**Background**
A company that builds motion-control equipment for film studios needs a camera robot: a six-axis arm on a movable pedestal, which carries a cinema camera through the same move many times so that the takes can be overlaid. Crews bring it by van, set it up within the hour and take it away the same day. It will build 40 a year.

**Goals**
- Carry 10 kg at the tool flange, mount included, with the centre of mass up to 150 mm in front of the flange and 100 mm off its axis.
- Reach 1.25 m from the vertical axis to the wrist centre, over 300° of turn.
- Hold the camera upright and level with its lens anywhere from 0.5 to 1.5 m above the floor.
- Turn each axis at 180°/s or more.
- Repeat a position within ±0.1 mm.
- Let one person take the camera off without tools.
- Offer camera power, trigger, sync and lens control near the camera.

**Constraints**
- On a bare floor it must work at 45°/s or more on every axis, with a margin of 1.25 against tipping. Floor fixings are allowed for full speed only.
- It rolls, arm folded, through a doorway 900 mm wide and 2.0 m high.
- Mass 450 kg at most. It must be lashed down in a van for braking at 0.8 g.
- Supply: one 230 V, 16 A socket, and 2,000 W on average.
- If power fails, every axis must hold its load.
- Tool flange to ISO 9409-1-31.5-4-M5. The camera has two 1/4-20 screws and uses 15 mm rods, 60 mm apart and 85 mm from the lens axis.
- Parts and bought units: 30,000 euros a robot at most.

---

## What tips it, and what bends the wrist

Two loads shape the robot. With the lens axis 258 mm from the wrist centre, 10 kg asks 10 × 9.81 × 0.258 = 25 N m of the bend axis. The stretched arm with 10 kg tips the pedestal with about 520 N m at rest. Full speed and peak torque raise that to an estimated 2,050 N m.

The doorway limits how far apart the feet stand across the rolling direction. I set them 650 mm apart that way and 600 mm along it, so 364 kg resists 364 × 9.81 × 0.30 = 1,070 N m. That is enough for slow moves and too little for fast ones.

## Layout

| Choice | Taken | Alternative, and why it loses |
|---|---|---|
| Full speed | Four M12 floor anchors | Ballast: 1.25 × 2,050 / 0.30 / 9.81 = 870 kg for the whole robot. Wider feet: 1.44 m apart |
| Upper arm | One-sided | A fork must straddle elbow housing and motor, 120 + 176 = 296 mm |
| Wrist motors | Across the forearm, with belts | At the elbow, their shafts would fill the roll reducer's 21 mm bore, which the cables need |
| Reducers | Cycloidal and strain wave | One arcminute of play in a planetary unit moves the wrist 0.37 mm at 1.27 m |

The links give 150 + 610 + 660 = 1,420 mm of reach. The shoulder stands 1,070 mm above the floor: 640 of pedestal and 430 of drum and column.

## Two ways to stand

With the key switch at "free", A1 to A3 run at a quarter of their speed and tipping is held to 770 N m: 520 at rest, 55 for a slew and 190 for ramps. At "anchored", bolts through the side rails add 8 kN, and (3,570 + 8,000) × 0.30 = 3,470 N m stands against 2,050.

A load cell in each foot checks this. At rest, the drives get power only if each foot bears 150 N and all four 3,000 N, or 11,000 N when anchored. So the robot can't run on its castors. While it runs, two neighbouring feet that fall below 250 N together stop it.

## Six axes, six torque budgets

| Axis | Needs, N m | Gives, rated / peak | Rated limit | Speed, °/s |
|---|---|---|---|---|
| A1 waist | acceleration only | 490 / 900 | reducer | 220 |
| A2 shoulder | 403 | 580 / 1,200 | motor | 210 |
| A3 elbow | 140 (estimate) | 205 / 500 | motor | 270 |
| A4 roll | 25 | 34 / 74 | reducer | 380 |
| A5 bend | 25 | 28 / 57 | reducer | 310 |
| A6 flange | 10, load 100 mm off axis | 11 / 34 | motor | 490 |

A2's load is 9.81 × (16 × 0.30 + 19 × 0.68 + 7 × 1.15 + 10 × 1.53), from estimated link masses. Its ratio of 121 puts the motor at 210 / 6 × 121 = 4,235 rpm, under its 4,500.

The reducers' own bearings carry A1 to A4. The wrist body also has a ball bearing on its other side. The roll bearing takes 187 N m of running tilt, so ramps of A2 and A3 stay under 25 rad/s² at the forearm.

The upper arm's mid-section, taken as an ellipse of 97 × 112 mm outside and 73 × 90 inside, sees 16 MPa at 1,200 N m. Stiffness and casting set its walls; the stress in its open, pocketed ends has still to be worked out.

## Pieces, at 40 a year

The cost aim rules out dies, and also links milled from solid: the elbow housing alone would start as a 31 kg billet. Sand patterns suit the volume. The aim also puts one 2 kW motor type on A1 and A2, and one reducer size on A5 and A6.

| Pieces | Material | Process, and what it asks |
|---|---|---|
| Base, A-frame and top plates | S235 | Laser cut, welded; the top is ground after welding |
| Legs, tubes, pegs | S235 box section | Sawn to the frame's slope or mitred |
| Covers | DC01 sheet | Laser cut, folded; keyholes let them lift off |
| Drum, column | Grey iron | Sand cast, milled; draft and cored rooms |
| Upper arm, elbow housing, forearm, wrist body | A356 | Sand cast, milled; even walls |
| Waist pinion | 16MnCr5 | Hobbed, case-hardened |
| Rotor shaft, trunnion, input shafts | C45 | Turned |
| Roll flange | 7075-T6 | Turned |
| Tool flange | 42CrMo4 | Turned, drilled |
| Camera mount | 6061-T6 | Turned, sawn or milled; anodised |
| Wrist covers, plug holder | PA12 | Printed from powder, without moulds |

Iron stops at the shoulder, and its weight steadies the pedestal. The links that swing are aluminium.

Motors, reducers, belts, mitre gears, drives, load cells, castors and plugs are bought.

## Cables through a turning waist

The controller slides into the pedestal on a tray. Leads make a slack turn in the drum and rise through a 39 mm guard tube. The power leads of A1 and A2 go straight to their motors, the rest to a box on the column. Two conduits, of 21 and 25 mm, go on past shoulder and elbow; their leads fill 45% and 38%. The wrist leads pass a 16.6 mm bore in the roll axis plug by plug.

A box under the forearm side of the elbow housing gives the camera 12 V, trigger, sync and lens control.

## Assembly and service

1. Weld, coat and grind the pedestal; fit castors, feet and tray.
2. Join column, waist reducer and drum on the bench, and bolt them down on two dowels.
3. Add motors, shoulder reducer, junction box and upper arm.
4. Build elbow housing and wrist on the bench, then fit them.
5. Draw in the harness, fit the mount, zero the load cells with their feet off the floor, then level.

Gauge pins and a key reset A1 to A5, and the tool flange's pin resets A6. The forearm comes off after four plugs are pulled.

## Check against the brief

- **Payload:** A5 gives 28 N m for 25 and A6 11 for 10, the thinnest drive margins. A6's rests on an assumed 70% efficiency, so its motor's heat must be tested at full load.
- **Reach and turn:** met, 1,420 mm and 340°.
- **Lens height:** met, about 0.4 to 1.75 m with the camera upright.
- **Speed:** missed until A2 and A3 have their limits near the ends of travel. The gearing gives 210°/s on the slowest axis, anchored only, and A1 keeps full speed over 220 of its 340°.
- **Repeatability:** not shown; backlash at the waist pinion alone takes 0.24 / 70 / 32.54 × 1,420 = 0.15 mm of the 0.2 allowed. The reducers' play must be added, then the arm tested.
- **Camera removal:** met; two thumb screws and a sprung pin.
- **Camera services:** met, at sockets about 0.4 m behind the wrist centre; a loose lead to the camera has to follow A4 to A6.
- **Bare floor:** margin met, 1,070 / 770 = 1.39; speed missed until the same limits are set, though a quarter of full speed is 52°/s on A2.
- **Doorway:** met, 775 mm over the feet when pushed by its end handles, and about 1.6 m high.
- **Mass:** met on estimate, 364 kg; the drawn pieces add up to 388. To be weighed.
- **Lashing:** straps go round four pegs, and one alone bears 0.8 × 364 × 9.81 = 2.9 kN at 15 MPa, of 235. For tipping, the straps' angles and pull have yet to be worked out.
- **Supply:** inlet and breaker are rated 250 V, 16 A; whether hard moves stay within that, and the 2,000 W average, is to be tested.
- **Power failure:** met at rest on A1 to A4; the brakes hold 726 N m on A2 for 403, 259 on A3 for 140 and 120 on A4 for 25. A5 and A6 need 0.25 and 0.2 N m at their motors' brakes, which the maker must confirm.
- **Flange, rods and camera screws:** met, but for the flange's outside: 46 mm, where the standard has 40 h8. It needs that step, with the M3 screw heads, which reach out to 42.5 mm, sunk below its shoulder, unless the buyer answers that all tools centre in the 20 H7 bore.
- **Cost:** not costed. Shared drives, sand castings and the welded pedestal serve it; quotes must be set against the 30,000 euros.
- **Set-up within the hour:** to be timed, with the drilling for the anchors.

Weak spots, all open until release:
- At 364 kg, with the camera off, the feet clear the 3,000 N limit by only about 460 N, and cell errors could use about half of that. If the first robot weighs over 20 kg less, it needs ballast.
- The column may shrink under its neck, so the first castings must be cut open.
- The waist's stop pin bends in a crash and is then changed; its energy margin is small. So A1's drive safely limits the axis to half speed, 110°/s, over the last 60° each way, which leaves the pin a quarter of the energy. Should the axis enter there at full speed, the brake's 6 × 103.5 = 621 N m takes three quarters of the 500 J within 35°, and the other 25° give it 0.11 s to close.
- The A2 and A3 buffers take an overrun at setting speed only. Their drives must safely hold both axes to that speed near the ends of travel; how early has to be worked out from the stopping distances, and it costs full speed there.
- With A4 turned past 30°, the controller keeps A3 under 160°; this limit needs a test.

To the buyer: the model that follows doesn't yet include the speed limits near the end stops of A2 and A3. They hold up its release, as does the flange's 40 mm step or your answer on it, and until the limits are set, and tested together with A1's, the robot mustn't run faster than setting speed.

design.py (build123d, millimetres) builds the pieces and their assembly, and ends with product, the parts list, where each made piece names the folder of its shop programs. Part 1 of 6:

FILE: design.py
"""Six-axis camera robot on a movable steel pedestal."""

import math
from bisect import bisect
from collections import defaultdict, namedtuple
from functools import cache
from itertools import accumulate

from build123d import *


# ---------------------------------------------------------------- how machined features are stated
PITCH = {2.5: 0.45, 3: 0.5, 4: 0.7, 5: 0.8, 6: 1, 6.35: 1.27, 8: 1.25, 10: 1.5, 12: 1.75, 16: 2}
GLAND_PITCH = 1.5
CLEAR = {3: 3.4, 4: 4.5, 5: 5.5, 6: 6.6, 8: 9, 10: 11, 12: 13.5, 16: 17.5}
DRILL_POINT, REAM_STOCK, BLIND = 140, 0.25, ("tap", "blind", "ream blind")
LEAD_IN = 0.5
EDGE_BREAK = 0.3  # on the cut edges that a hand meets
PILOT_PLAY, BEARING_PRESS, BOND_GAP, FLOAT_PLAY = 0.04, 0.008, 0.03, 0.02  # on the diameter; a bearing ring is pressed into steel, bonded or floating in aluminium
RUBBER_T, RUBBER_FITTED, FOAM_T, FOAM_FITTED, SEAL_PRESS = 1, 0.8, 1.5, 1, 0.3
DRAFT = 1
Holes = namedtuple("Holes", "mouths out d depth kind head pitch")
Seat = namedtuple("Seat", "plane size depth void fit lead")


def on_x(x, way=1, y=0, z=0):
    return Plane((x, y, z), (0, 1, 0), (way, 0, 0))


def on_y(y, way=1, x=0, z=0):
    return Plane((x, y, z), (1, 0, 0), (0, way, 0))


def on_z(z, way=1, x=0, y=0):
    return Plane((x, y, z), (1, 0, 0), (0, 0, way))


def polar(r, angle):
    return r * math.cos(math.radians(angle)), r * math.sin(math.radians(angle))


def ring(count, d, start=0.5):
    """Places on a bolt circle; start is in pitches."""
    return [polar(d / 2, (k + start) * 360 / count) for k in range(count)]


def four(x, y, about=(0, 0)):
    return [(about[0] + i * x, about[1] + j * y) for i in (-1, 1) for j in (-1, 1)]


def holes(plane, points, d, mouth, end, kind="through", head=None, pitch=None):
    """Holes square to the plane, from the level mouth to the level end. kind: through, blind, ream, ream blind, tap or tap through. head: a counterbore (d, depth) or a countersink (d, 0)."""
    return Holes([plane.from_local_coords((x, y, mouth)) for x, y in points], plane.z_dir * math.copysign(1, mouth - end), d, abs(mouth - end), kind, head, (pitch or PITCH[d]) if "tap" in kind else 0)


def seat(plane, size, floor, top, at=(0, 0), void=0, fit=0, lead=LEAD_IN):
    """A milled face, pocket or bore between two levels of the plane. size: a diameter, or (length, width, corner). void: the diameter that is open already. fit: an H7 bore of this length, with a lead-in."""
    return Seat(Plane(plane.from_local_coords((*at, floor)), plane.x_dir, plane.z_dir * math.copysign(1, top - floor)), size, abs(top - floor), void, fit, lead)


FLAT, SIDE, END = Plane.XY, on_y(0, -1), Plane.YZ  # points on them are (x, y), (x, z) and (y, z)
CENTRE = [(0, 0)]

# ---------------------------------------------------------------- skeleton and pose
TOP = 640  # the pedestal's top
SHOULDER_X, SHOULDER_Z = 150, 430
UPPER_ARM, FOREARM_RISE, FOREARM, FLANGE_X = 610, 20, 660, 80
POSE = {"A1": 90, "A2": -139.2, "A3": 138, "A4": 0, "A5": 91.2, "A6": 0}
RANGE = {"A1": (-170, 170), "A2": (-185, 65), "A3": (-137, 163), "A4": (-185, 185), "A5": (-120, 120), "A6": (-350, 350)}

# ---------------------------------------------------------------- bought drives
Cycloid = namedtuple("Cycloid", "flange thick pcd count screw pilot pilot_l nose out out_z out_pcd out_count out_screw bore face_seal")
WAIST_GEAR = Cycloid(222, 24, 204, 8, 10, 176, 18, 47, 150, 52, 118, 12, 10, 58, 72)
SHOULDER_GEAR = Cycloid(200, 18, 182, 16, 8, 160, 30, 32, 136, 36, 100, 12, 10, 32, 72)  # the bore passes the input gear with the motor shaft's end inside it
ELBOW_GEAR = Cycloid(133, 16, 121, 16, 6, 108, 22, 30, 92, 34, 68, 8, 8, 21, 46)
Motor = namedtuple("Motor", "frame corner flange length cap cap_l pilot pcd screw shaft shaft_l end_screw")
BIG_MOTOR = Motor(126, 168, 12, 152, 116, 38, 110, 145, 8, 22, 50, 8)
ELBOW_MOTOR = Motor(110, 148, 12, 138, 104, 38, 95, 130, 8, 19, 40, 6)
WRIST_MOTOR = Motor(40, 53, 6, 76, 38, 22, 30, 46, 3, 8, 25, 0)
BEND_MOTOR = WRIST_MOTOR._replace(length=92)
ENCODER_PLUG, POWER_PLUG = 16, 20  # the threads of the large motors' sockets
KEY, KEY_L, KEY_PROUD, KEYWAY = 6, 28, 2.5, 2.8
MODULE, PINION_TEETH, CENTRE_TEETH, BACKLASH = 2, 22, 70, 0.12
RATIO = {"A1": 32.54, "A2": 121, "A3": 81, "A4": 80, "A5": 100, "A6": 50}
WAVE_D, WAVE_NOSE, WAVE_OUT, WAVE_PCD, WAVE_SEAT, WAVE_BACK, WAVE_PILOT, WAVE_BOSS = 78, 60, 46, 69, 18, 26, 52, 10  # flat size 20, from its output face
WAVE_CUP, WAVE_CUP_Z = 50.8, (10, 24)  # the flexspline's pitch diameter and its two ends
WAVE_SCREWS = ring(6, WAVE_PCD)
BEND_SCREWS, FLANGE_SCREWS = ring(8, 26), ring(8, 37)
BEND_PIN, BEND_PIN_L, BEND_PIN_SUNK, BEND_PINS = 4, 10, 5.5, ring(2, 39, 0)  # two dowels carry A5's peak of 57 N m without the screws' friction: 116 MPa of shear
ROLL_D, ROLL_THICK, ROLL_BODY, ROLL_BACK, ROLL_OUT, ROLL_OUT_Z, ROLL_IN_Z, ROLL_BORE = 98, 8, 74, 25.5, 62, 19, -31.5, 21  # hollow size 20, from its flange
ROLL_SCREWS, ROLL_OUT_SCREWS, ROLL_IN_SCREWS = ring(8, 89), ring(8, 46), ring(6, 27.5)
SHAFT, SHAFT_FLAT = 8, 3.5
SLIP = SHAFT / 2 - 0.01  # radius; the inner rings slip on, with retaining compound
SEAT_686, SEAT_688 = ((d - BEARING_PRESS) / 2 for d in (13, 16))  # radii
SEAT_608, SEAT_6807, SEAT_6808 = (22 + BOND_GAP) / 2, (47 + BOND_GAP) / 2, (52 + FLOAT_PLAY) / 2
WAVE_PILOT_Z, WAVE_SEAL, SMALL_CORD, SMALL_GROOVE = 7, 56, 1.5, 1.2  # the input shaft's pilot bearing; the O-ring under the cap, and the depth of its groove
PULLEY_TEETH, BELT_PITCH, BELT_W, PULLEY_Y, PULLEY_W = 24, 3, 9, 68, 12
PULLEY_R = PULLEY_TEETH * BELT_PITCH / (2 * math.pi) - 0.38
MITRE_TEETH, MITRE_BACK, MITRE_RATIO = 24, 31.5, 1
Buffer = namedtuple("Buffer", "d high stud stud_l")
SHOULDER_BUFFER, ELBOW_BUFFER = Buffer(30, 20, 8, 12), Buffer(25, 12, 6, 10)
# Mastering: a gauge pin goes through both links at A1 = 90, A2 = -180, A3 = 135 and A5 = 0, a key lies across the seam at A4 = 0, and A6 is set by the tool flange's pin
GAUGE_PIN, GAUGE_KEY = 6, (24, 6, 2.9)

# ---------------------------------------------------------------- pedestal
DECK_Z, DECK_T, HALF_W, HALF_D = 140, 15, 365, 305  # the base plate
SLOPE, FRAME_Y, FRAME_T, TOP_T = 0.4, 188, 10, 24.8
LEAN = math.degrees(math.atan(SLOPE))
TOP_HALF = HALF_W - SLOPE * (TOP - DECK_Z)
WINDOW = (350, 290, 20, 325)  # width, height, corner and middle of the A-frame's opening
LEG_W, LEG_H, LEG_WALL, LEG_INSET = 80, 40, 5, 2
LEG_X, LEG_Y = HALF_W - (LEG_INSET + LEG_H / 2) / math.cos(math.radians(LEAN)), FRAME_Y - LEG_W / 2
LEG_L = (TOP - TOP_T - DECK_Z) / math.cos(math.radians(LEAN))
TUBE_W, TUBE_H, TUBE_WALL, RAIL_X, TIE_L = 30, 50, 5, 420, 90
CROSS_Y = FRAME_Y + FRAME_T + TUBE_W / 2
SILL, SILL_X = (LEG_Y - LEG_W / 2 - TUBE_W / 2, TUBE_H, 5), 339  # shuts the gap under a side panel
HANDLE = (52, 132, 10, 20)  # reach, width, bar and height
CORNER_X, CORNER_H, CORNER_T = 241, 65, 20
PEG, PEG_WALL, PEG_X, PEG_Y, PEG_Z, PEG_CAP, PEG_CAP_T = 50, 4, 322, 160, 378, 66, 10
PEG_ROOT = HALF_W - SLOPE * (PEG_Z - DECK_Z) - LEG_INSET / math.cos(math.radians(LEAN))
FOOT_X, FOOT_Y, BLOCK, FOOT_PLATE_T, LOCK_AF, LOCK_T, PAD_T = 300, 325, (115, 56, 50), 15, 82, 10, 4
BLOCK_Y, BLOCK_BOLT_X = HALF_D - BLOCK[1] / 2, 29
FOOT_PLATE = [(-60, 76, 3), (-60, -10, 3), (-36, -34, 3), (36, -34, 3), (60, -10, 3), (60, 76, 3)]
FOOT_H, SPINDLE_L = 38, 80  # wound up to their lock nuts, the feet clear the floor by 10
THRUST_PAD, THRUST_PAD_H, THRUST_PAD_FLOOR = 32, 15, 6  # DIN 6311: the spindle turns in it while the foot stands still
LOAD_CELL, CELL_LEAD_Z, CELL_LEAD_ANGLE, CELL_LEAD_AT = (32, 12), 15, 30, (222, 241)  # it lies under the pad; its lead leaves the foot behind and goes up through the base plate
LOAD_CELL_Z = FOOT_H - THRUST_PAD_H - LOAD_CELL[1]
LEAST_EACH, LEAST_PAIR, LEAST_SUM, LEAST_ANCHORED = 150, 250, 3000, 11000  # N; the safety unit's limits for one load cell, two neighbours, all four, and all four when anchored
FOOT = [(0, PAD_T), (62.5, PAD_T, 1), (62.5, 20, 2), (34, 20), (34, FOOT_H, 3), (0, FOOT_H)]
POST = [(0, -14), (5, -14, 1), (5, -3), (3.9, -3), (3.9, 0), (8, 0), (8, 35, 1.5), (0, 35)]
CASTOR_X, CASTOR_Y, CASTOR_H, CASTOR_BOLTS = 310, 170, 123, four(40, 30)  # it is rolled with the arm folded
COVER_T, COVER_R, COVER_DEPTH, COVER_HALF = 2, 2, 107, 240
COVER_KNEE = DECK_Z + (HALF_W - COVER_HALF) / SLOPE
COVER_FACE = FRAME_Y + FRAME_T + COVER_DEPTH
COVER_SCREWS_HIGH, COVER_SCREWS_LOW = [(-148, 605), (148, 605)], [(-209, 175), (209, 175)]
KEYHOLE, KEYHOLE_DROP = 10.5, 9
COVER_NOTCH, COVER_BOX_GAP = 11, 4  # the rear cover rises past the drum's connector box
SOCKET_DROP, SOCKETS = 14, {"Harness": 32, "Signal": 27, "Wrist harness": 23}  # three sizes, so that no plug fits another's socket
SOCKETS_AT = [(i * 48, SOCKET_DROP) for i in (-1, 0, 1)]
COVER_GLAND = 32
STOP_BUTTON_AT, INLET_AT, FAN_AT, GLANDS_AT = (120, 520), (170, 260), (-110, 300), [(x, 540) for x, y in SOCKETS_AT]  # rear cover
SYNC_AT, KEY_SWITCH_AT, REMOTE_STOP_AT, REMOTE_GLAND_AT = [(-118, 420), (-86, 420)], (-120, 520), (175, 440), (115, 370)
REMOTE_MAGNET, REMOTE_FOOT, REMOTE_FEET = 15, 5, four(22, 22, REMOTE_STOP_AT)  # the magnets under the remote stop, which is parked on the cover
PORTS = {"Pendant": (16, (30, 400)), "Guard": (12, (70, 400)), "Network": (20, (-155, 420))}  # thread and place; three sizes, so that none can be swapped
COVER_EARTH_AT, PANEL_EARTH_AT, DECK_EARTH_AT = (115, 235), (-90, 130), (200, 60)
FAN_SCREWS = four(52.5, 52.5, FAN_AT)
PANEL_T, PANEL_HALF, PANEL_SCREWS_UP = 2, 160, (70, 190, 330, 470)
PANEL_SCREWS = [(i * LEG_Y, s) for i in (-1, 1) for s in PANEL_SCREWS_UP]
PANEL_ENDS = (48, LEG_L + 11)  # up the leg: a panel reaches from the sill to the top plate's edge
TRAY, TRAY_SCREWS = (340, 456, 5), four(150, CROSS_Y)
TRAY_Z = DECK_Z + TUBE_H + TRAY[2]
CASES = {  # the controller: width, depth, height and places on the tray
    "Main drive": (56, 160, 190, [(-135, -95), (-75, -95), (-15, -95)]),
    "Wrist drive": (40, 130, 160, [(42, -95), (88, -95), (134, -95)]),
    "Motion computer": (60, 130, 150, [(-136, 105)]),
    "Power supply": (50, 130, 115, [(-73, 105)]),
    "Hold-up module": (34, 130, 115, [(-24, 105)]),
    "Safety unit": (100, 130, 100, [(52, 105)]),
    "Mains filter": (46, 90, 45, [(141, 105)]),
    "Braking resistor": (44, 130, 120, [(-238, 0)])}  # alone on the base plate, 50 from any other case, in the fan's air on its way to the left vents
ON_TRAY = [case for case in CASES if case != "Braking resistor"]
MAINS, DC_LINK, CONTROL, BUS, MOTOR, ENCODER = -48, -28, -10, 6, 22, 35  # along a drive's terminal rail
CASE_EAR, EARTH_AT = 8, (135, 182)
FOOT_BOLTS = four(130, 130)
BASE_PIN, BASE_PINS = 10, [(140, -100), (-140, 100)]
BASE_PLATE_BOLTS = holes(FLAT, [p for i in (-1, 1) for p in four(FOOT_X + i * BLOCK_BOLT_X, BLOCK_Y)], CLEAR[12], DECK_T, 0)
BASE_PLATE_THREADS = holes(FLAT, [p for x, y in CASTOR_BOLTS for p in four(CASTOR_X + y, CASTOR_Y + x)], 8, 0, DECK_T, "tap through")
BASE_PLATE_EARTH = holes(FLAT, [DECK_EARTH_AT], 4, DECK_T, DECK_T - 9, "tap")
TOP_PLATE_THREADS = holes(FLAT, FOOT_BOLTS, 16, TOP_T, 0, "tap through")
TOP_PLATE_PIN_HOLES = holes(FLAT, BASE_PINS, BASE_PIN, TOP_T, 0, "ream")
FRAME_THREADS = holes(FLAT, COVER_SCREWS_HIGH, 5, FRAME_T, 0, "tap through")
LEG_THREADS = holes(END, [(0, s) for s in PANEL_SCREWS_UP], 5, LEG_H / 2, LEG_H / 2 - LEG_WALL, "tap through")
CROSS_THREADS = [holes(SIDE, [(x, z - DECK_Z - TUBE_H / 2) for x, z in COVER_SCREWS_LOW], 5, TUBE_W / 2, TUBE_W / 2 - TUBE_WALL, "tap through"),
                 holes(FLAT, [(x, 0) for x, y in TRAY_SCREWS if y > 0], 5, TUBE_H / 2, TUBE_H / 2 - TUBE_WALL, "tap through")]
RAIL_HOLES = holes(FLAT, [(-160, 0), (160, 0)], 14, TUBE_H / 2, -TUBE_H / 2, head=(14 + 2 * EDGE_BREAK, 0))  # through both walls, for M12 floor anchors that pull the pedestal down on its feet
CORNER_THREAD = holes(SIDE, [(FOOT_X - CORNER_X, CORNER_T / 2)], 10, -CORNER_H, 18 - CORNER_H, "tap")
PEG_HOLE = holes(FLAT, CENTRE, CLEAR[16], PEG_CAP_T, 0)
BLOCK_THREADS = holes(FLAT, [(i * BLOCK_BOLT_X, 0) for i in (-1, 1)], 12, BLOCK[2] / 2, BLOCK[2] / 2 - 24, "tap")
FOOT_PLATE_THREAD = holes(FLAT, CENTRE, 16, FOOT_PLATE_T, 0, "tap through")
LOCK_THREAD = holes(FLAT, CENTRE, 16, LOCK_T, 0, "tap through")
FOOT_SEAT = seat(FLAT, THRUST_PAD + 0.1, LOAD_CELL_Z, FOOT_H, fit=FOOT_H - LOAD_CELL_Z)
FOOT_LEAD_HOLE = holes(SIDE, [(0, CELL_LEAD_Z)], 6, -FOOT[1][0], -THRUST_PAD / 2 + 1)
CASE_SCREWS = {case: [(x, y + j * (d / 2 + CASE_EAR)) for x, y in places for j in (-1, 1)] for case, (w, d, h, places) in CASES.items()}
TRAY_THREADS = holes(FLAT, [p for case in ON_TRAY for p in CASE_SCREWS[case]], 4, TRAY[2], 0, "tap through")
RESISTOR_THREADS = holes(FLAT, CASE_SCREWS["Braking resistor"], 4, DECK_T, DECK_T - 9, "tap")
CELL_LEAD_HOLES = holes(FLAT, four(*CELL_LEAD_AT), 10, DECK_T, 0)
EARTH_THREAD = holes(FLAT, [EARTH_AT], 4, TRAY[2], 0, "tap through")

# ---------------------------------------------------------------- waist drum, from its foot
DRUM_R, DRUM_ROOM_R, DRUM_H, DRUM_FOOT_T, DRUM_FOOT = 152, 141, 228, 19, (307, -160, 173)
DRUM_FOOT_EDGE = 2.5  # a cast chamfer round the foot, deeper than the bolts' pads are milled
COLUMN_Z = 232
WAIST = on_z(COLUMN_Z, -1).rotated((0, 0, 10))
DRUM_DECK, GUARD_BORE = (160, COLUMN_Z - WAIST_GEAR.out_z), 45
DRUM_BOX_Y, DRUM_BOX_Z, DRUM_BOX_TOP, DRUM_BOX_HALF = 205, 100, 172, 88
SOCKET_Z = DRUM_BOX_Z - SOCKET_DROP
# The waist's stop is a steel pin, which bends in a crash and is changed. It yields at 620 N m (2,300 about A1) and takes 510 J at that moment alone, 610 as it hardens, before the hook
# can ride over it; the stretched arm with 10 kg at full speed and the motor's rotor bring 500. The hook then bears 180 MPa at most
STOP_Y, STOP_Z, STOP_PIN_D, STOP_PIN_Z, STOP_SET_Z = 178, 221, 22, (128, 234), 140
STOP_BOSS, WAIST_BUFFER = (60, 56, 118), (30, 22)  # the boss's width, depth and underside; the buffer's diameter and length
STOP_PIN_R, STOP_PIN_L = STOP_PIN_D / 2 - 0.05, STOP_PIN_Z[1] - STOP_PIN_Z[0]
STOP_PIN = [(0, 0), (STOP_PIN_R, 0, 1), (STOP_PIN_R, STOP_PIN_L, 1), (0, STOP_PIN_L)]
DRAIN_AT, DRAIN_OUT_Z = (0, -28.5), 38  # the waist's oil runs from beside the guard tube through a hose to the front
CONNECTOR_PLATE, CONNECTOR_SCREWS, CONNECTOR_EARTH_AT = (172, 130, 3), four(79, 45), (52, -30)
# Behind the sockets three glands on a plate grip the nine leads that A1 twists
GRIP_PLATE, GRIP_GAP, GRIP_SCREWS, GRIP_GLANDS = (132, 56, 3), 55, four(22, 22), [(-45, 0, 32), (0, 0, 25), (45, 0, 25)]
DRUM_BELOW = [seat(FLAT, (330, 400, 10), 0, -7, at=(0, 25), void=2 * DRUM_ROOM_R - 60), seat(FLAT, 142, DRUM_DECK[0], 155, void=36)]
DRUM_ABOVE = [seat(FLAT, 400, DRUM_H, 235, void=2 * DRUM_ROOM_R - 10), seat(FLAT, WAIST_GEAR.out, DRUM_DECK[1], 185, void=36, fit=3), seat(FLAT, GUARD_BORE, DRUM_DECK[0] - 1, DRUM_DECK[1], void=36, fit=21)]
DRUM_GUARD_MOUTH = seat(FLAT, GUARD_BORE, DRUM_DECK[0] + 4, DRUM_DECK[0], void=36, fit=4, lead=1)  # the guard tube and its O-ring come in from below
DRUM_FRONT = [seat(SIDE, (64, 24, 7), 113, 164, at=(i * 138, DRUM_FOOT_T + 12)) for i in (-1, 1)] + [seat(SIDE, 26, 157, 162, at=(0, DRAIN_OUT_Z))]
DRUM_REAR = [seat(SIDE, (64, 24, 7), -113, -177, at=(i * 138, DRUM_FOOT_T + 12)) for i in (-1, 1)] + [seat(SIDE, (200, 200, 10), -DRUM_BOX_Y, -209, at=(0, 90), void=70)]
DRUM_FOOT_HOLES = holes(FLAT, FOOT_BOLTS, CLEAR[16], 0, DRUM_FOOT_T)
DRUM_PIN_HOLES = holes(FLAT, BASE_PINS, BASE_PIN + 0.1, 0, 24)
DRUM_DECK_HOLES = holes(WAIST, ring(WAIST_GEAR.out_count, WAIST_GEAR.out_pcd), CLEAR[10], COLUMN_Z - DRUM_DECK[0], WAIST_GEAR.out_z)
GUARD_SCREWS = ring(3, 60)
DRUM_GUARD_THREADS = holes(FLAT, GUARD_SCREWS, 5, DRUM_DECK[0], DRUM_DECK[0] + 11, "tap")
DRUM_PLATE_THREADS = holes(on_y(DRUM_BOX_Y, 1, 0, DRUM_BOX_Z), CONNECTOR_SCREWS, 5, 0, -11, "tap")
DRUM_DRAINS = holes(FLAT, ring(6, 236), 8, 183, 157)  # for leaked oil
DRUM_OIL_THREAD = holes(FLAT, [DRAIN_AT], 6, DRUM_DECK[0], 184, "tap through")
DRUM_PLUG = holes(SIDE, [(0, DRAIN_OUT_Z)], 10, 157, 138, "tap through")
DRUM_STOP_HOLE = holes(FLAT, [(0, STOP_Y)], STOP_PIN_D, DRUM_BOX_TOP, STOP_PIN_Z[0], "blind")
DRUM_STOP_THREAD = holes(SIDE, [(0, STOP_SET_Z)], 6, -DRUM_BOX_Y, -STOP_Y - STOP_PIN_D / 2 + 1, "tap through")  # its set screw lies under the connector plate
DRUM_GAUGE_HOLE = holes(END, [(0, STOP_Z)], GAUGE_PIN, DRUM_R + 2.5, DRUM_ROOM_R - 1, "ream")
GUARD_R, GUARD_GROOVE = GUARD_BORE / 2 - 0.01, (21.3, 8, 10)  # the groove: its radius and its two sides
GUARD = [(19.5, -6, 1), (36, -6, 0.5), (36, 0), (GUARD_R, 0), (GUARD_R, 142, 1.5), (19.5, 142, 1)]
GUARD_HOLES, GUARD_DRAIN_HOLE = holes(FLAT, GUARD_SCREWS, CLEAR[5], -6, 0), holes(FLAT, [DRAIN_AT], 10.5, -6, 0)

# ---------------------------------------------------------------- column, from the drum's foot
COLUMN_R, COLUMN_TOP, BARREL_R, BARREL_Y, MOTOR_Z = 150, 285, 110, -78, 332
MOTOR_AT = polar(MODULE * (PINION_TEETH + CENTRE_TEETH) / 2, 100)
WAIST_MOTOR = Plane((*MOTOR_AT, MOTOR_Z), (-1, 0, 0), (0, 0, -1))
SHOULDER = on_y(BARREL_Y, -1, SHOULDER_X, SHOULDER_Z)
SHOULDER_MOTOR = Plane((SHOULDER_X, 0, SHOULDER_Z), (0, 0, -1), (0, -1, 0))
NECK = [(-82, 280), (138, 280), (138, 296, 8), (204, 338), (120, 354), (80, 354, 5), (70, 338, 5), (-82, 338, 8)]
WEB = [(-81, 320), (100, 320), (100, 482), (16, 482, 30), (-68, 409, 14), (-81, 372, 20)]
HOOK = [(140, 240), (165, 240, 4), (165, 214, 4), (190, 214, 5), (190, 252, 10), (154, 284, 10), (140, 284)]
HOOK_W, HOOD_Y, HOOD_LEAN, HOOD_FROM = 26, 38, 10, 80
STOP_R, STOP_ANGLES, STOP_POST, SHOULDER_LUG_X = 122, (-90, -150), (30, 116), 117  # the posts' diameter and reach; the buffers meet them just past the range
RIM_BOSS_AT, LEVEL_AT = (89, 259), (MOTOR_AT[0], 274)
RIM_POINT_AT, BARREL_PAD = (-14, 256), (26, 3, -14, 20)  # the pad on the barrel's crown: width, height and its two ends
LIFT_PADS = [(-82, 38, 143), (36, 52, 163)]  # x, width and reach
JUNCTION_AT, JUNCTION, JUNCTION_WALL = (-124, 35), (76, 190, 48), 4
JUNCTION_SCREWS, JUNCTION_EARTH_AT = [(22, -82), (22, 42)], (23.5, -20)
BRACKET_Z, BRACKET_SCREWS = 279, [(-35, -110), (-15, -110)]  # low enough for the upper arm to clear clamp and conduits with its buffer squeezed to -189 degrees
COLUMN_BELOW = [seat(FLAT, 306, COLUMN_Z, 225, void=164), seat(FLAT, WAIST_GEAR.pilot + 0.08, 251, COLUMN_Z, void=164, fit=19), seat(FLAT, 60, 298, 286, fit=9), seat(FLAT, 46, 340, 298)]
COLUMN_ABOVE = [seat(FLAT, (140, 134, 10), MOTOR_Z, 340, at=(MOTOR_AT[0] - 3, MOTOR_AT[1] + 1)), seat(WAIST_MOTOR, BIG_MOTOR.pilot, 4.5, 0, fit=4.5), seat(WAIST_MOTOR, 54, 82, 4.5),
                seat(FLAT, 26, MOTOR_Z, 340, at=(-58, -14)), seat(FLAT, (90, JUNCTION[1] + 20, 11), COLUMN_TOP, 291, at=(-130.5, JUNCTION_AT[1])), seat(FLAT, (52, 66, 10), BRACKET_Z, 291, at=(-25, -127))]
COLUMN_NEAR = [seat(SHOULDER, 203, 0, 4, void=148), seat(SHOULDER, SHOULDER_GEAR.pilot, -31, 0, void=148, fit=31)]
COLUMN_FAR = [seat(SHOULDER_MOTOR, 172, 0, -5), seat(SHOULDER_MOTOR, BIG_MOTOR.pilot, 4.5, 0, fit=4.5), seat(SHOULDER_MOTOR, 50, 24, 4.5), seat(SIDE, 20, -147, -160, at=LEVEL_AT)]
COLUMN_CASE_THREADS = holes(WAIST, ring(WAIST_GEAR.count, WAIST_GEAR.pcd), 10, 0, -20, "tap")
COLUMN_MOTOR_THREADS = holes(WAIST_MOTOR, ring(4, BIG_MOTOR.pcd), 8, 0, 16, "tap")
COLUMN_BOX_THREADS = [holes(on_z(COLUMN_TOP, 1, *JUNCTION_AT), JUNCTION_SCREWS, 5, 0, -11, "tap"), holes(on_z(BRACKET_Z), BRACKET_SCREWS, 5, 0, -11, "tap")]
COLUMN_EARTH_THREAD = holes(on_z(COLUMN_TOP, 1, *JUNCTION_AT), [JUNCTION_EARTH_AT], 4, 0, -10, "tap")
SHOULDER_CASE_THREADS = holes(SHOULDER, ring(SHOULDER_GEAR.count, SHOULDER_GEAR.pcd), 8, 0, -20, "tap")
SHOULDER_MOTOR_THREADS = holes(SHOULDER_MOTOR, ring(4, BIG_MOTOR.pcd), 8, 0, 15, "tap")
COLUMN_LIFT_THREADS = [holes(SIDE, [(x, 256)], 12, i * reach, i * (reach - 18), "tap") for i in (1, -1) for x, width, reach in LIFT_PADS]
COLUMN_PLUGS = [holes(FLAT, [(-58, -14)], 10, MOTOR_Z, 286, "tap through"), holes(SHOULDER_MOTOR, [(-73, 0), (73, 0)], 10, 0, 28, "tap through"),
                holes(SIDE, [LEVEL_AT], 10, -147, -115, "tap through")]  # the waist's filler, the shoulder's filler and drain, the waist's oil level
COLUMN_POINT_SEAT, COLUMN_POINT_THREAD = seat(SIDE, 24, COLUMN_R - 4, COLUMN_R + 2, at=RIM_POINT_AT), holes(SIDE, [RIM_POINT_AT], 10, COLUMN_R - 4, COLUMN_R - 20, "tap")  # for accessories, shut by a screw
COLUMN_GAUGE_HOLES = [holes(END, [(0, STOP_Z)], GAUGE_PIN, 190, 164, "ream"), holes(SIDE, [(SHOULDER_X - SHOULDER_LUG_X, SHOULDER_Z)], GAUGE_PIN, 76, 49, "ream")]
PINION_L, PINION_FACE, PINION_HUB = 67, 18, 36
PINION = [(BIG_MOTOR.shaft / 2, 0, 0.5), (MODULE * (PINION_TEETH + 2) / 2, 0, 0.5), (MODULE * (PINION_TEETH + 2) / 2, PINION_FACE, 0.5), (PINION_HUB / 2, PINION_FACE), (PINION_HUB / 2, PINION_L - 5, 1), (BIG_MOTOR.shaft / 2, PINION_L - 5, 0.5)]
Conduit = namedtuple("Conduit", "d bore thread af side")
CONDUITS = SIGNAL_CONDUIT, POWER_CONDUIT = Conduit(21, 15.6, 20, 28, -1), Conduit(25, 19.8, 25, 30, 1)  # their leads fill 45% and 38%
CONDUIT_GAP, CONDUIT_Z = 34, 24
LID_T, LID_SCREWS = 3, [(i * (JUNCTION[0] / 2 - 3.5), j * (JUNCTION[1] / 2 - 8)) for i in (-1, 1) for j in (-1, -1 / 3, 1 / 3, 1)]
BOARD, BOARD_SCREWS, BOARD_Y = (58, 90, 1.6), four(24.5, 40.5), 34
HOST_PORT, ENCODER_PORTS = (13, -2), [(11, 34.5), (11, 41), *[(-11, -21.5 - 6.5 * k) for k in range(4)]]  # plugs on the board; A1 to A6
CELL_AT, CELL_PEGS = (-11, 39.8), [(6, -2.75), (-6, -49.25)]  # the AA holder's plus pin and its two fixing holes, to its data sheet
JUNCTION_POCKET = seat(FLAT, (JUNCTION[0] - 14, JUNCTION[1] - 10, 7), JUNCTION_WALL, JUNCTION[2])
JUNCTION_HOLES = holes(FLAT, JUNCTION_SCREWS, CLEAR[5], JUNCTION_WALL, 0)
JUNCTION_EARTH_HOLE = holes(FLAT, [JUNCTION_EARTH_AT], CLEAR[4], JUNCTION_WALL, 0)
JUNCTION_LID_THREADS = holes(FLAT, LID_SCREWS, 3, JUNCTION[2], JUNCTION[2] - 8, "tap")
LID_GLANDS = [(13, -16, 25), (-12, -38, 16), (13, 14, 16)]  # motor leads, camera cable and encoder cable
COUPLING_AT, COUPLING, COUPLING_FLANGE, COUPLING_SCREWS = (15, -55), (28, 30, 30), 2.5, [(-20, -9), (-20, 9)]  # parts the waist's leads from the arm's
JUNCTION_FLOOR_THREADS = holes(FLAT, [(x, y + BOARD_Y) for x, y in BOARD_SCREWS] + [(x + COUPLING_AT[0], y + COUPLING_AT[1]) for x, y in COUPLING_SCREWS], 3, JUNCTION_WALL, 0, "tap through")
JUNCTION_CONDUITS = [holes(SIDE, [(c.side * CONDUIT_GAP / 2, CONDUIT_Z)], c.thread, JUNCTION[1] / 2, JUNCTION[1] / 2 - 9, "tap through", pitch=GLAND_PITCH) for c in CONDUITS]
JUNCTION_LEADS = holes(SIDE, [(x, 30) for x in (-12.5, 12.5)], 16, -JUNCTION[1] / 2, 6 - JUNCTION[1] / 2, "tap through", pitch=GLAND_PITCH)
BRACKET, BRACKET_T, CLAMP_AT = [(-46, -98, 6), (-46, -220, 6), (-4, -220, 6), (-4, -98, 6)], 6, (-25, -174)
CLAMP, CLAMP_SQUEEZE, CLAMP_SCREWS = (24, 88, 16), 0.4, [(0, -37), (0, 37)]
CLAMP_SUNK = 7  # the screws' heads lie below its back
BRACKET_THREADS = holes(FLAT, [(CLAMP_AT[0] + x, CLAMP_AT[1] + y) for x, y in CLAMP_SCREWS], 5, BRACKET_T, 0, "tap through")

# ---------------------------------------------------------------- upper arm, from the shoulder along x
ARM_ROWS = [(-82, -205, -116, -82, 82, 5, 0), (25, -216, -118, -77, 81, 5, 0), (70, -226, -129, -66, 77, 5, 0), (160, -234, -137, -49, 73, 5, 0), (260, -234, -137, -39, 73, 5, 0),
            (360, -228, -130, -32, 73, 5, 0), (455, -213, -117, -30, 74, 5, 0), (520, -194, -105, -38, 77, 5, 0), (570, -170, -100, -52, 79, 5, 0), (680, -146, -98, -64, 76, 5, 0)]
ARM_ROOM = [(30, -203, -140, -50, 52, 4, 0), (100, -217, -146, -44, 60, 4, 0), (160, -222, -149, -37, 61, 4, 0), (260, -222, -149, -28, 62, 4, 0),
            (360, -216, -142, -21, 62, 4, 0), (455, -201, -129, -20, 62, 4, 0), (520, -183, -120, -24, 58, 4, 0), (590, -156, -117, -32, 44, 4, 0)]
SHOULDER_POCKET = [(-66, -66, 65), (38, -66, 60), (124, 4, 36), (44, 66, 60), (-66, 66, 65)]
ARM_RIDGE = 7  # degrees by which its sides fall from the parting
ARM_SHOULDER, ARM_ELBOW = on_y(BARREL_Y, -1), on_y(-62, -1, UPPER_ARM)
ARM_FLOORS = (132, 112)
ARM_PADS = [(200, 14, 42, 66, 235), (435, 22, 28, 62, 218)]  # x, z, width, length and reach
ARM_BAND, ARM_BAND_W = [(205, 233.5), (260, 234.6), (315, 232.4), (370, 227.6), (430, 216.5)], 38  # x and reach of the flat band between the pads, and its width from the parting
ARM_LUGS = [(SHOULDER_LUG_X, 84, 15, SHOULDER_BUFFER), (UPPER_ARM - 84, 76, 22, ELBOW_BUFFER)]  # x, reach, half thickness and buffer
ELBOW_GAUGE_R, ELBOW_GAUGE_ANGLE = 90, 135
ARM_INNER = [seat(ARM_SHOULDER, 160, 33, 29), seat(ARM_SHOULDER, SHOULDER_GEAR.out, SHOULDER_GEAR.out_z, 33, fit=3), seat(ARM_SHOULDER, 62, 57, SHOULDER_GEAR.out_z, fit=21),
             seat(ARM_ELBOW, 128, 31, 27), seat(ARM_ELBOW, ELBOW_GEAR.out, ELBOW_GEAR.out_z, 31, fit=3), seat(ARM_ELBOW, 40, 53, ELBOW_GEAR.out_z, fit=19)]
ARM_OUTER = [seat(SIDE, 122, ARM_FLOORS[0], ARM_FLOORS[0] + 5, void=56), seat(SIDE, 88, ARM_FLOORS[1], ARM_FLOORS[1] + 5, at=(UPPER_ARM, 0), void=34)]
ARM_SHOULDER_HOLES = holes(SIDE, ring(SHOULDER_GEAR.out_count, SHOULDER_GEAR.out_pcd), CLEAR[10], ARM_FLOORS[0], SHOULDER_GEAR.out_z - BARREL_Y)
ARM_ELBOW_HOLES = holes(ARM_ELBOW, ring(ELBOW_GEAR.out_count, ELBOW_GEAR.out_pcd), CLEAR[8], ARM_FLOORS[1] - 62, ELBOW_GEAR.out_z)
ARM_PAD_THREADS = [holes(SIDE, [(x, z + i * (length / 2 - 16)) for i in (-1, 1)], 5, reach, reach - 6, "tap") for x, z, width, length, reach in ARM_PADS]
ARM_POINTS = [(160, -12, 229), (161, 40, 226), (82, 60, 212), (88, -42, 217), (538, -6, 182)]  # x, z and reach of the tapped points for accessories
ARM_GAUGE_AT = Vector(UPPER_ARM, 0) + polar(ELBOW_GAUGE_R, 270 - ELBOW_GAUGE_ANGLE)
ARM_POINT_SEATS = [seat(SIDE, 14, reach, reach + 12, at=(x, z)) for x, z, reach in [*ARM_POINTS, (ARM_GAUGE_AT.X, ARM_GAUGE_AT.Y, 165)]]
ARM_POINT_THREADS = [holes(SIDE, [(x, z)], 5, reach, reach - 5, "tap") for x, z, reach in ARM_POINTS]
ARM_BUFFERS = [holes(FLAT, [(x, -reach - buffer.d / 2 - 1)], buffer.stud, half, -half, "tap through") for x, reach, half, buffer in ARM_LUGS]
ARM_GAUGE_HOLES = [holes(SIDE, [(SHOULDER_LUG_X, 0)], GAUGE_PIN, 84, 92, "blind"), holes(SIDE, [(ARM_GAUGE_AT.X, ARM_GAUGE_AT.Y)], GAUGE_PIN, 165, 106)]

# ---------------------------------------------------------------- elbow housing, from the elbow along x; rows are x, z0, z1, y0, y1
ELBOW_R, NOSE_X, ROLL_X = 80, 357, 340
ELBOW_ROWS = [(-5, -74, 72, -50, 50, 3.5, 0), (70, -84, 75, -58, 58, 3.5, 0), (135, -84, 77, -62, 62, 3.2, 0), (200, -66, 76, -61, 61, 2.8, 0),
              (270, -45, 75, -57, 57, 2.3, 0), (320, -36, 74, -55, 55, 2.05, 0), (360, -34, 74, -54, 54, 2, 0)]
ELBOW_ROOM = [(96, -76, 68, -52, 52, 3.3, 0), (135, -76, 69, -54, 54, 3.2, 0), (200, -58, 68, -53, 53, 2.8, 0), (270, -37, 67, -49, 49, 2.3, 0), (308, -29, 66, -47, 47, 2.1, 0)]
ELBOW = on_y(-62, -1)
ELBOW_MOTOR_AT = on_y(58, -1)
ROLL = on_x(ROLL_X, 1, 0, FOREARM_RISE)
CAN_FLANGE = 5
BELLY_TILT = 18
BELLY = Plane((281, 0, -51), (math.cos(math.radians(BELLY_TILT)), 0, math.sin(math.radians(BELLY_TILT))), (math.sin(math.radians(BELLY_TILT)), 0, -math.cos(math.radians(BELLY_TILT))))
BELLY_SCREWS, BELLY_LEAD = four(50, 20, (-78, 0)), (-100, 0)
HATCH_X, HATCH_Z, HATCH, HATCH_SCREWS = 147, 85, (70, 80, 3), four(28, 33)
ELBOW_STOP_AT, ELBOW_STOP_Y = polar(94.5, 13), 75  # the buffers meet it just past both ends of the range
OUTLETS = [(168, 32), (198, 48)]  # the signal and the power conduit; both lie outside the sector that the upper arm sweeps
RIB_SCREWS, FLANK_SCREW_AT = [(122, 9), (171, 9)], (140, -53)
OIL_AT, FILL_Z, DRAIN_Z, ELBOW_EARTH_AT, ELBOW_EARTH_Z = (0, 22), 75, -100, (171.5, 0), 77
ELBOW_NEAR = [seat(ELBOW, 146, 0, 4, void=96), seat(ELBOW, ELBOW_GEAR.pilot, -23, 0, void=96, fit=23), seat(SIDE, (76, 58, 8), 67, 75, at=(183, 44.5)), seat(SIDE, 29, ELBOW_STOP_Y, 79, at=ELBOW_STOP_AT)]
ELBOW_FAR = [seat(ELBOW_MOTOR_AT, 164, 0, -4, void=84), seat(ELBOW_MOTOR_AT, ELBOW_MOTOR.pilot, 4.5, 0, void=84, fit=4.5), seat(SIDE, (60, 34, 8), -65, -69, at=(132, -25)), seat(SIDE, GAUGE_KEY, -52, -56, at=(NOSE_X, FOREARM_RISE)),
             seat(SIDE, 44, 10, -10)]
ELBOW_NOSE = [seat(ROLL, 116, NOSE_X - ROLL_X, 21, void=88), seat(ROLL, ROLL_D, -CAN_FLANGE, NOSE_X - ROLL_X, void=70, fit=22), seat(ROLL, 80, -36, -CAN_FLANGE, void=70)]
ELBOW_TOP = [seat(FLAT, (86, 96, 8), HATCH_Z, 90, at=(HATCH_X, 0)), seat(FLAT, 30, 86, 91, at=(208, 0)), seat(FLAT, 17, FILL_Z, 82, at=OIL_AT), seat(FLAT, (18, 16, 5), ELBOW_EARTH_Z, HATCH_Z, at=(169, 0))]
ELBOW_BOTTOM = [seat(FLAT, (34, 110, 6), DRAIN_Z, DRAIN_Z - 4, at=(0, -13))]
ELBOW_BELLY = [seat(BELLY, (146, 80, 8), 0, 4, at=(-78, 0))]
ELBOW_CASE_THREADS = holes(ELBOW, ring(ELBOW_GEAR.count, ELBOW_GEAR.pcd), 6, 0, -17, "tap")
ELBOW_MOTOR_THREADS = holes(ELBOW_MOTOR_AT, ring(4, ELBOW_MOTOR.pcd), 8, 0, 21, "tap")
ELBOW_ROLL_THREADS = holes(ROLL, ROLL_SCREWS, 4, -CAN_FLANGE, -CAN_FLANGE - 14, "tap")
ELBOW_HATCH_THREADS = holes(on_z(HATCH_Z, 1, HATCH_X), HATCH_SCREWS, 4, 0, -9, "tap")
ELBOW_BELLY_THREADS = holes(BELLY, BELLY_SCREWS, 5, 0, -10, "tap")
ELBOW_BELLY_HOLE = holes(BELLY, [BELLY_LEAD], 14, 0, -22, head=(20, 2.5))
ELBOW_CONDUITS = [holes(SIDE, [p], c.thread, 67, end, "tap through", pitch=GLAND_PITCH) for p, c, end in zip(OUTLETS, CONDUITS, (36, 30))]
ELBOW_POINT_THREADS = [holes(SIDE, RIB_SCREWS, 5, 74, 64, "tap"), holes(SIDE, [FLANK_SCREW_AT], 6, 68, 58, "tap")]  # for accessories, shut by screws
ELBOW_GAUGE_HOLE = holes(SIDE, [(0, -ELBOW_GAUGE_R)], GAUGE_PIN, 60, 48, "blind")
ELBOW_LEADS = holes(SIDE, [(119, -25), (145, -25)], 16, -65, -46, "tap through", pitch=GLAND_PITCH)
ELBOW_STOP_THREAD = holes(SIDE, [ELBOW_STOP_AT], 10, ELBOW_STOP_Y, ELBOW_STOP_Y - 23, "tap")
STOP_SLEEVE = [(5.5, 0, 0.3), (13, 0, 0.5), (13, 26, 1.5), (9, 26, 0.3), (9, 9.5), (5.5, 9.5)]
ELBOW_PLUG = holes(FLAT, [(208, 0)], 10, 86, 64, "tap through")  # for the leak test
ELBOW_OIL_THREADS = [holes(FLAT, [OIL_AT], 10, z, z - math.copysign(11, z), "tap") for z in (FILL_Z, DRAIN_Z)]
ELBOW_OIL_WAYS = [holes(FLAT, [OIL_AT], 8, z, math.copysign(41, z)) for z in (FILL_Z, DRAIN_Z)]
ELBOW_EARTH_THREAD = holes(FLAT, [ELBOW_EARTH_AT], 4, ELBOW_EARTH_Z, 66, "tap through")
ELBOW_LEAD_WAY = holes(ROLL, [(0, -42.5)], 8, 20, -42)  # the roll motor's lead slides in along it
SERVICE, SERVICE_T = (140, 104, 58), 2
SERVICE_POSTS = four(50, 41, (-SERVICE[0] / 2, 0))
SERVICE_FRONT = [(24, 22, 6.2), (-4, 38, 12.2), (-28, 38, 12.2)]  # across, down and diameter
BLOCK_SCREWS, CONVERTER_SCREWS = [(-19, -22), (-19, 22)], [(-122, 0), (-52, 0)]
# The reducer alone locates the rotor: the 6808's outer ring floats 1 either way in the can, with a wave spring behind it
ROLL_BEARING_Z, ROLL_FLOAT, WAVE_SPRING, WAVE_SPRING_ROOM = -79, 1, (45, 51.6, 0.5), 1.5

CAN_SHOULDER, CAN_WEB, CAN_LEAD_Z = ROLL_BEARING_Z + 7 + WAVE_SPRING_ROOM, 2, -64
CAN = [(37, 0, 0.5), (48.9, 0, 0.5), (48.9, -CAN_FLANGE), (39.5, -CAN_FLANGE), (39.5, -80, 1), (SEAT_6808, -80, 0.5), (SEAT_6808, CAN_SHOULDER), (22.5, CAN_SHOULDER), (22.5, CAN_SHOULDER + CAN_WEB),
       (33, CAN_SHOULDER + CAN_WEB), (33, -57), (35.03, -57), (35.03, -27, 0.5), (37, -27)]
BRAKE_SCREWS = ring(4, 63)
CAN_HOLES = holes(FLAT, ROLL_SCREWS, CLEAR[4], -CAN_FLANGE, 0)
CAN_THREADS = holes(FLAT, BRAKE_SCREWS, 3, -80, -74, "tap")
CAN_LEAD_HOLE = holes(SIDE, [(0, CAN_LEAD_Z)], 6, 39.5, 32)
# A ring nut clamps rotor, spacer, bearing, brake hub and encoder ring against the shaft's shoulder; two flats drive the brake hub
ROTOR_R, ROTOR_AF, ROTOR_FLATS, ROTOR_THREAD = 19.99, 38, (-89.5, -49), (-88.5, -79.5)
ROTOR_SHAFT = [(10.5, 0, 0.5), (17, 0), (17, 3, 0.3), (21.5, 3, 0.5), (21.5, -15.5), (ROTOR_R, -15.5), (ROTOR_R, ROTOR_THREAD[0], 0.6), (17, ROTOR_THREAD[0], 0.5), (17, -5), (10.5, -5, 0.5)]
ROTOR_SPACER = [(20.05, 0, 0.3), (21.7, 0, 0.3), (21.7, 15, 0.3), (20.05, 15, 0.3)]
ROTOR_SHAFT_HOLES = holes(FLAT, ROLL_IN_SCREWS, CLEAR[3], -5, 0)

# ---------------------------------------------------------------- forearm, from the wrist centre; rows are x, z0, z1, y0, y1
SEAM_X, CHEEK_Y, FORK_Y, SPIGOT = NOSE_X + 1 - FOREARM, 55, 40.5, 88
FOREARM_ROWS = [(-307, -54, 54, -54, 54, 2, 0), (-268, -54, 54, -54, 54, 2.1, 0), (-215, -51, 55, -54, 54, 2.8, 0), (-170, -49, 56, -51, 51, 3, 0), (-90, -48, 55, -46, 46, 3, 0), (-40, -47, 52, -36, 36, 3, 0)]
FOREARM_ROOM = [(-280, -40, 40, -40, 40, 2.1, 0), (-215, -44, 47, -47, 47, 2.8, 0), (-172, -39, 41, -47, 47, 4.5, 0), (-102, -37, 39, -47, 47, 4.5, 0), (-73, -25, 25, -47, 47, 5, 0)]
THROAT = [(-104, -70), (80, -70), (80, 70), (-104, 70), (-62, 25, 20), (-62, -25, 20)]
COVER_X, COVER_Z, COVER_CORNERS, COVER_H, COVER_WALL, COVER_ROOF = (-186, 43), 43, (14, 39), 27.5, 2.5, 2
COVER_BEVEL, COVER_FOOT_D, COVER_GRIP = 12, 5.6, 15  # the feet stand on the cheek and set the gasket's squeeze
COVER_SCREWS = [(x, i * 38) for x in (-170, -100, -36) for i in (-1, 1)]
BELT_5, BELT_6 = 105, 156  # between the pulleys
MOTOR_PLATE, MOTOR_PLATE_SCREWS = (46, 65, 4), four(14, 27)
PLUG_WINDOW, BEND_GAUGE_AT = (48, 62, 6), (-36, 0)  # the motors' leads come out through the window, to plugs under the far cover
TRUNNION_SCREWS, TRUNNION_PILOT = ring(4, 50), 40
BEND_Y = 29  # the output face of the bend reducer
BEND = on_y(BEND_Y, 1)
FOREARM_FAR = [seat(SIDE, (250, 112, 8), -CHEEK_Y, -59, at=(-70, 0)), seat(BEND, WAVE_D, WAVE_SEAT, CHEEK_Y - BEND_Y, fit=8), seat(BEND, WAVE_NOSE + 1, 10, WAVE_SEAT), seat(SIDE, (44, 44, 4), -44, -CHEEK_Y, at=(-BELT_5, 0)),
               seat(SIDE, PLUG_WINDOW, -34, -CHEEK_Y, at=(-BELT_6, 0)), seat(SIDE, GAUGE_KEY, -52, -56, at=(SEAM_X, 0))]
FOREARM_NEAR = [seat(SIDE, (250, 112, 8), CHEEK_Y, 59, at=(-70, 0)), seat(SIDE, TRUNNION_PILOT, 39, CHEEK_Y, fit=16), seat(SIDE, (44, 44, 4), 44, CHEEK_Y, at=(-BELT_6, 0)),
                seat(SIDE, BEND_MOTOR.cap + 3, 40, CHEEK_Y, at=(-BELT_5, 0))]
FOREARM_REAR = [seat(END, 116, SEAM_X, SEAM_X - 4.5, void=76), seat(END, SPIGOT, SEAM_X + 28, SEAM_X, void=76, fit=28)]
FOREARM_COVER_THREADS = [holes(SIDE, COVER_SCREWS, 3, i * CHEEK_Y, i * (CHEEK_Y - 7), "tap") for i in (1, -1)]
FOREARM_PLATE_THREADS = [holes(SIDE, [(x - belt, z) for x, z in MOTOR_PLATE_SCREWS], 4, i * CHEEK_Y, i * 38, "tap through") for i, belt in ((1, BELT_6), (-1, BELT_5))]
FOREARM_BEND_THREADS = holes(BEND, WAVE_SCREWS, 4, WAVE_SEAT, FORK_Y - BEND_Y, "tap through")
FOREARM_TRUNNION_THREADS = holes(SIDE, TRUNNION_SCREWS, 4, CHEEK_Y, CHEEK_Y - 10, "tap")
SPIGOT_ANGLES, SPIGOT_SCREW_X = (30, 90, 150, 210, 270, 330), 17
FOREARM_SPIGOT_HOLES = [holes(Plane((SEAM_X + SPIGOT_SCREW_X, 0, 0), (1, 0, 0), (0, *polar(1, a))), CENTRE, CLEAR[5], 55.5, 43, head=(14.6, 0)) for a in SPIGOT_ANGLES]
FOREARM_STOP = holes(FLAT, [(-96, 0)], 5, -53, -45, "tap")
FOREARM_GAUGE_HOLE = holes(SIDE, [BEND_GAUGE_AT], 4, CHEEK_Y, FORK_Y, "ream")
ROLL_TUBE, ROLL_FLOOR, ROLL_BUSH_L, ROLL_BUSH_BORE = (19, 1.2, 156), 12, 6, 16.6  # the bushes sit outside the tube, so an 11 mm plug passes beside a 5 mm lead
ROLL_FLANGE = [(9.53, 0, 0.5), (ROLL_OUT / 2, 0), (ROLL_OUT / 2, -2, 0.3), (SPIGOT / 2 - 0.01, -2, 0.5), (SPIGOT / 2 - 0.01, 27, 1), (33, 27, 0.5), (33, ROLL_FLOOR), (9.53, ROLL_FLOOR, 0.5)]
ROLL_FLANGE_HOLES = holes(FLAT, ROLL_OUT_SCREWS, CLEAR[4], ROLL_FLOOR, 0)
ROLL_FLANGE_THREADS = [holes(Plane((0, 0, SPIGOT_SCREW_X - 1), (0, 0, 1), (*polar(1, a), 0)), CENTRE, 5, SPIGOT / 2, 32, "tap through") for a in SPIGOT_ANGLES]
ROLL_PLUGS, ROLL_PLUG_Z = (HATCH_X - 9, HATCH_X + 7), 57  # x of the roll motor's power and encoder plug, under the hatch
WRIST_PLUGS, WRIST_PLUG_Y = (-140, -151.5, -163.5, -175), 64  # x of the power and encoder plugs of A5, then of A6
PLUG_ENTRY = 8  # from the middle of such a plug to where its two leads end
POWER_LEAD_PLUG, ENCODER_LEAD_PLUG = (5, 11, 22), (4, 8, 18)  # lead, diameter and length
# A split holder shuts the four plugs in, clamps the leads on both sides of them, and walls them off from the belt
HOLDER_X, HOLDER_HALF, HOLDER_SPINE, HOLDER_CAP_T, HOLDER_EAR_T, LEAD_SQUEEZE = (-180.5, -133), 15, (-157, 6.5), 7.5, 5, 0.4
HOLDER_SCREWS, HOLDER_CAP_SCREWS = ([(HOLDER_SPINE[0], i * z) for i in (-1, 1)] for z in (35, 19))
BELT_GUARD, CAP_PLAY = (2, 62, 23), 0.5  # thickness, length and height; the cap's gap to it
FOREARM_HOLDER_THREADS = holes(SIDE, HOLDER_SCREWS, 3, -CHEEK_Y, 9 - CHEEK_Y, "tap")

# ---------------------------------------------------------------- wrist body, from the wrist centre toward the flange
WRIST_R, WRIST_BARREL_R, WRIST_Y, WRIST_BACK, CAP_T, TOOL_T = 39, 42, 38, 43, 4, 11
TOOL = on_x(FLANGE_X - TOOL_T, -1)
WRIST_FACE = FLANGE_X - TOOL_T - WAVE_BACK - CAP_T
WRIST_FAR = [seat(SIDE, 96, -WRIST_Y, -42), seat(BEND, WAVE_NOSE + 2, 0, WRIST_Y - BEND_Y)]
WRIST_BEARING_Y, WRIST_SEAL_Y, GREASE_X = 27, 34, 21
WRIST_NEAR = [seat(SIDE, 96, WRIST_Y, 42), seat(SIDE, 2 * SEAT_6807, WRIST_BEARING_Y, WRIST_Y, fit=WRIST_Y - WRIST_BEARING_Y), seat(SIDE, 43, WRIST_BEARING_Y - 1, WRIST_BEARING_Y), seat(SIDE, 34.5, -22, WRIST_BEARING_Y - 1)]
WRIST_FRONT = [seat(END, 92, WRIST_FACE, 44), seat(END, 32, WRIST_FACE - SMALL_GROOVE, WRIST_FACE), seat(END, 28, 8, WRIST_FACE - SMALL_GROOVE, fit=WRIST_FACE - SMALL_GROOVE - 8)]
# The mitre gears run in grease: it goes in by the nipple and comes out at the screw opposite.
GREASE_SEATS = [seat(FLAT, 11, i * (WRIST_R - 1), i * (WRIST_R + 1), at=(GREASE_X, 0)) for i in (1, -1)]
GREASE_THREADS = [holes(FLAT, [(GREASE_X, 0)], 6, i * (WRIST_R - 1), i * (WRIST_R - 11), "tap") for i in (1, -1)]
GREASE_WAYS = [holes(FLAT, [(GREASE_X, 0)], 4, i * (WRIST_R - 1), i * 13) for i in (1, -1)]
WRIST_GAUGE_HOLE = holes(SIDE, [BEND_GAUGE_AT], 4, WRIST_Y, WRIST_Y - 6, "blind")
WRIST_BEND_HOLES = holes(SIDE, BEND_SCREWS, CLEAR[4], -22, -BEND_Y)
WRIST_PILOT = holes(SIDE, CENTRE, WAVE_BOSS, -22, -BEND_Y, "ream")
WRIST_PIN_HOLES = holes(SIDE, BEND_PINS, BEND_PIN, -BEND_Y, 5 - BEND_Y, "ream blind")
WRIST_THREADS = holes(TOOL, WAVE_SCREWS, 4, WAVE_BACK + CAP_T, WAVE_BACK + CAP_T + 9, "tap")
# An input shaft runs in a 608, which a shoulder and a circlip locate in its cap, and a 686 in the flexspline, 23 apart; a lip seal and an O-ring keep the reducer's grease in
INPUT_SEAL_Z, INPUT_BEARING_Z, INPUT_CLIP_Z, INPUT_CAP_END = -0.5, 3, 10, 12.5
CLIP_GROOVE, CLIP_SLOT = 23, 1.1  # DIN 472 22 x 1
INPUT_CAP = [(6, -1.5), (WAVE_PILOT / 2 - 0.01, -1.5, 0.3), (WAVE_PILOT / 2 - 0.01, 0), (WAVE_D / 2, 0, 0.3), (WAVE_D / 2, CAP_T, 0.3), (13.99, CAP_T), (13.99, INPUT_CAP_END, 0.5), (SEAT_608, INPUT_CAP_END, 0.3),
             (SEAT_608, INPUT_CLIP_Z + CLIP_SLOT), (CLIP_GROOVE / 2, INPUT_CLIP_Z + CLIP_SLOT), (CLIP_GROOVE / 2, INPUT_CLIP_Z), (SEAT_608, INPUT_CLIP_Z),
             (SEAT_608, INPUT_BEARING_Z), (8.5, INPUT_BEARING_Z, 0.3), (8.5, INPUT_SEAL_Z), (6, INPUT_SEAL_Z)]
INPUT_CAP_HOLES = holes(FLAT, WAVE_SCREWS, CLEAR[4], CAP_T, 0)
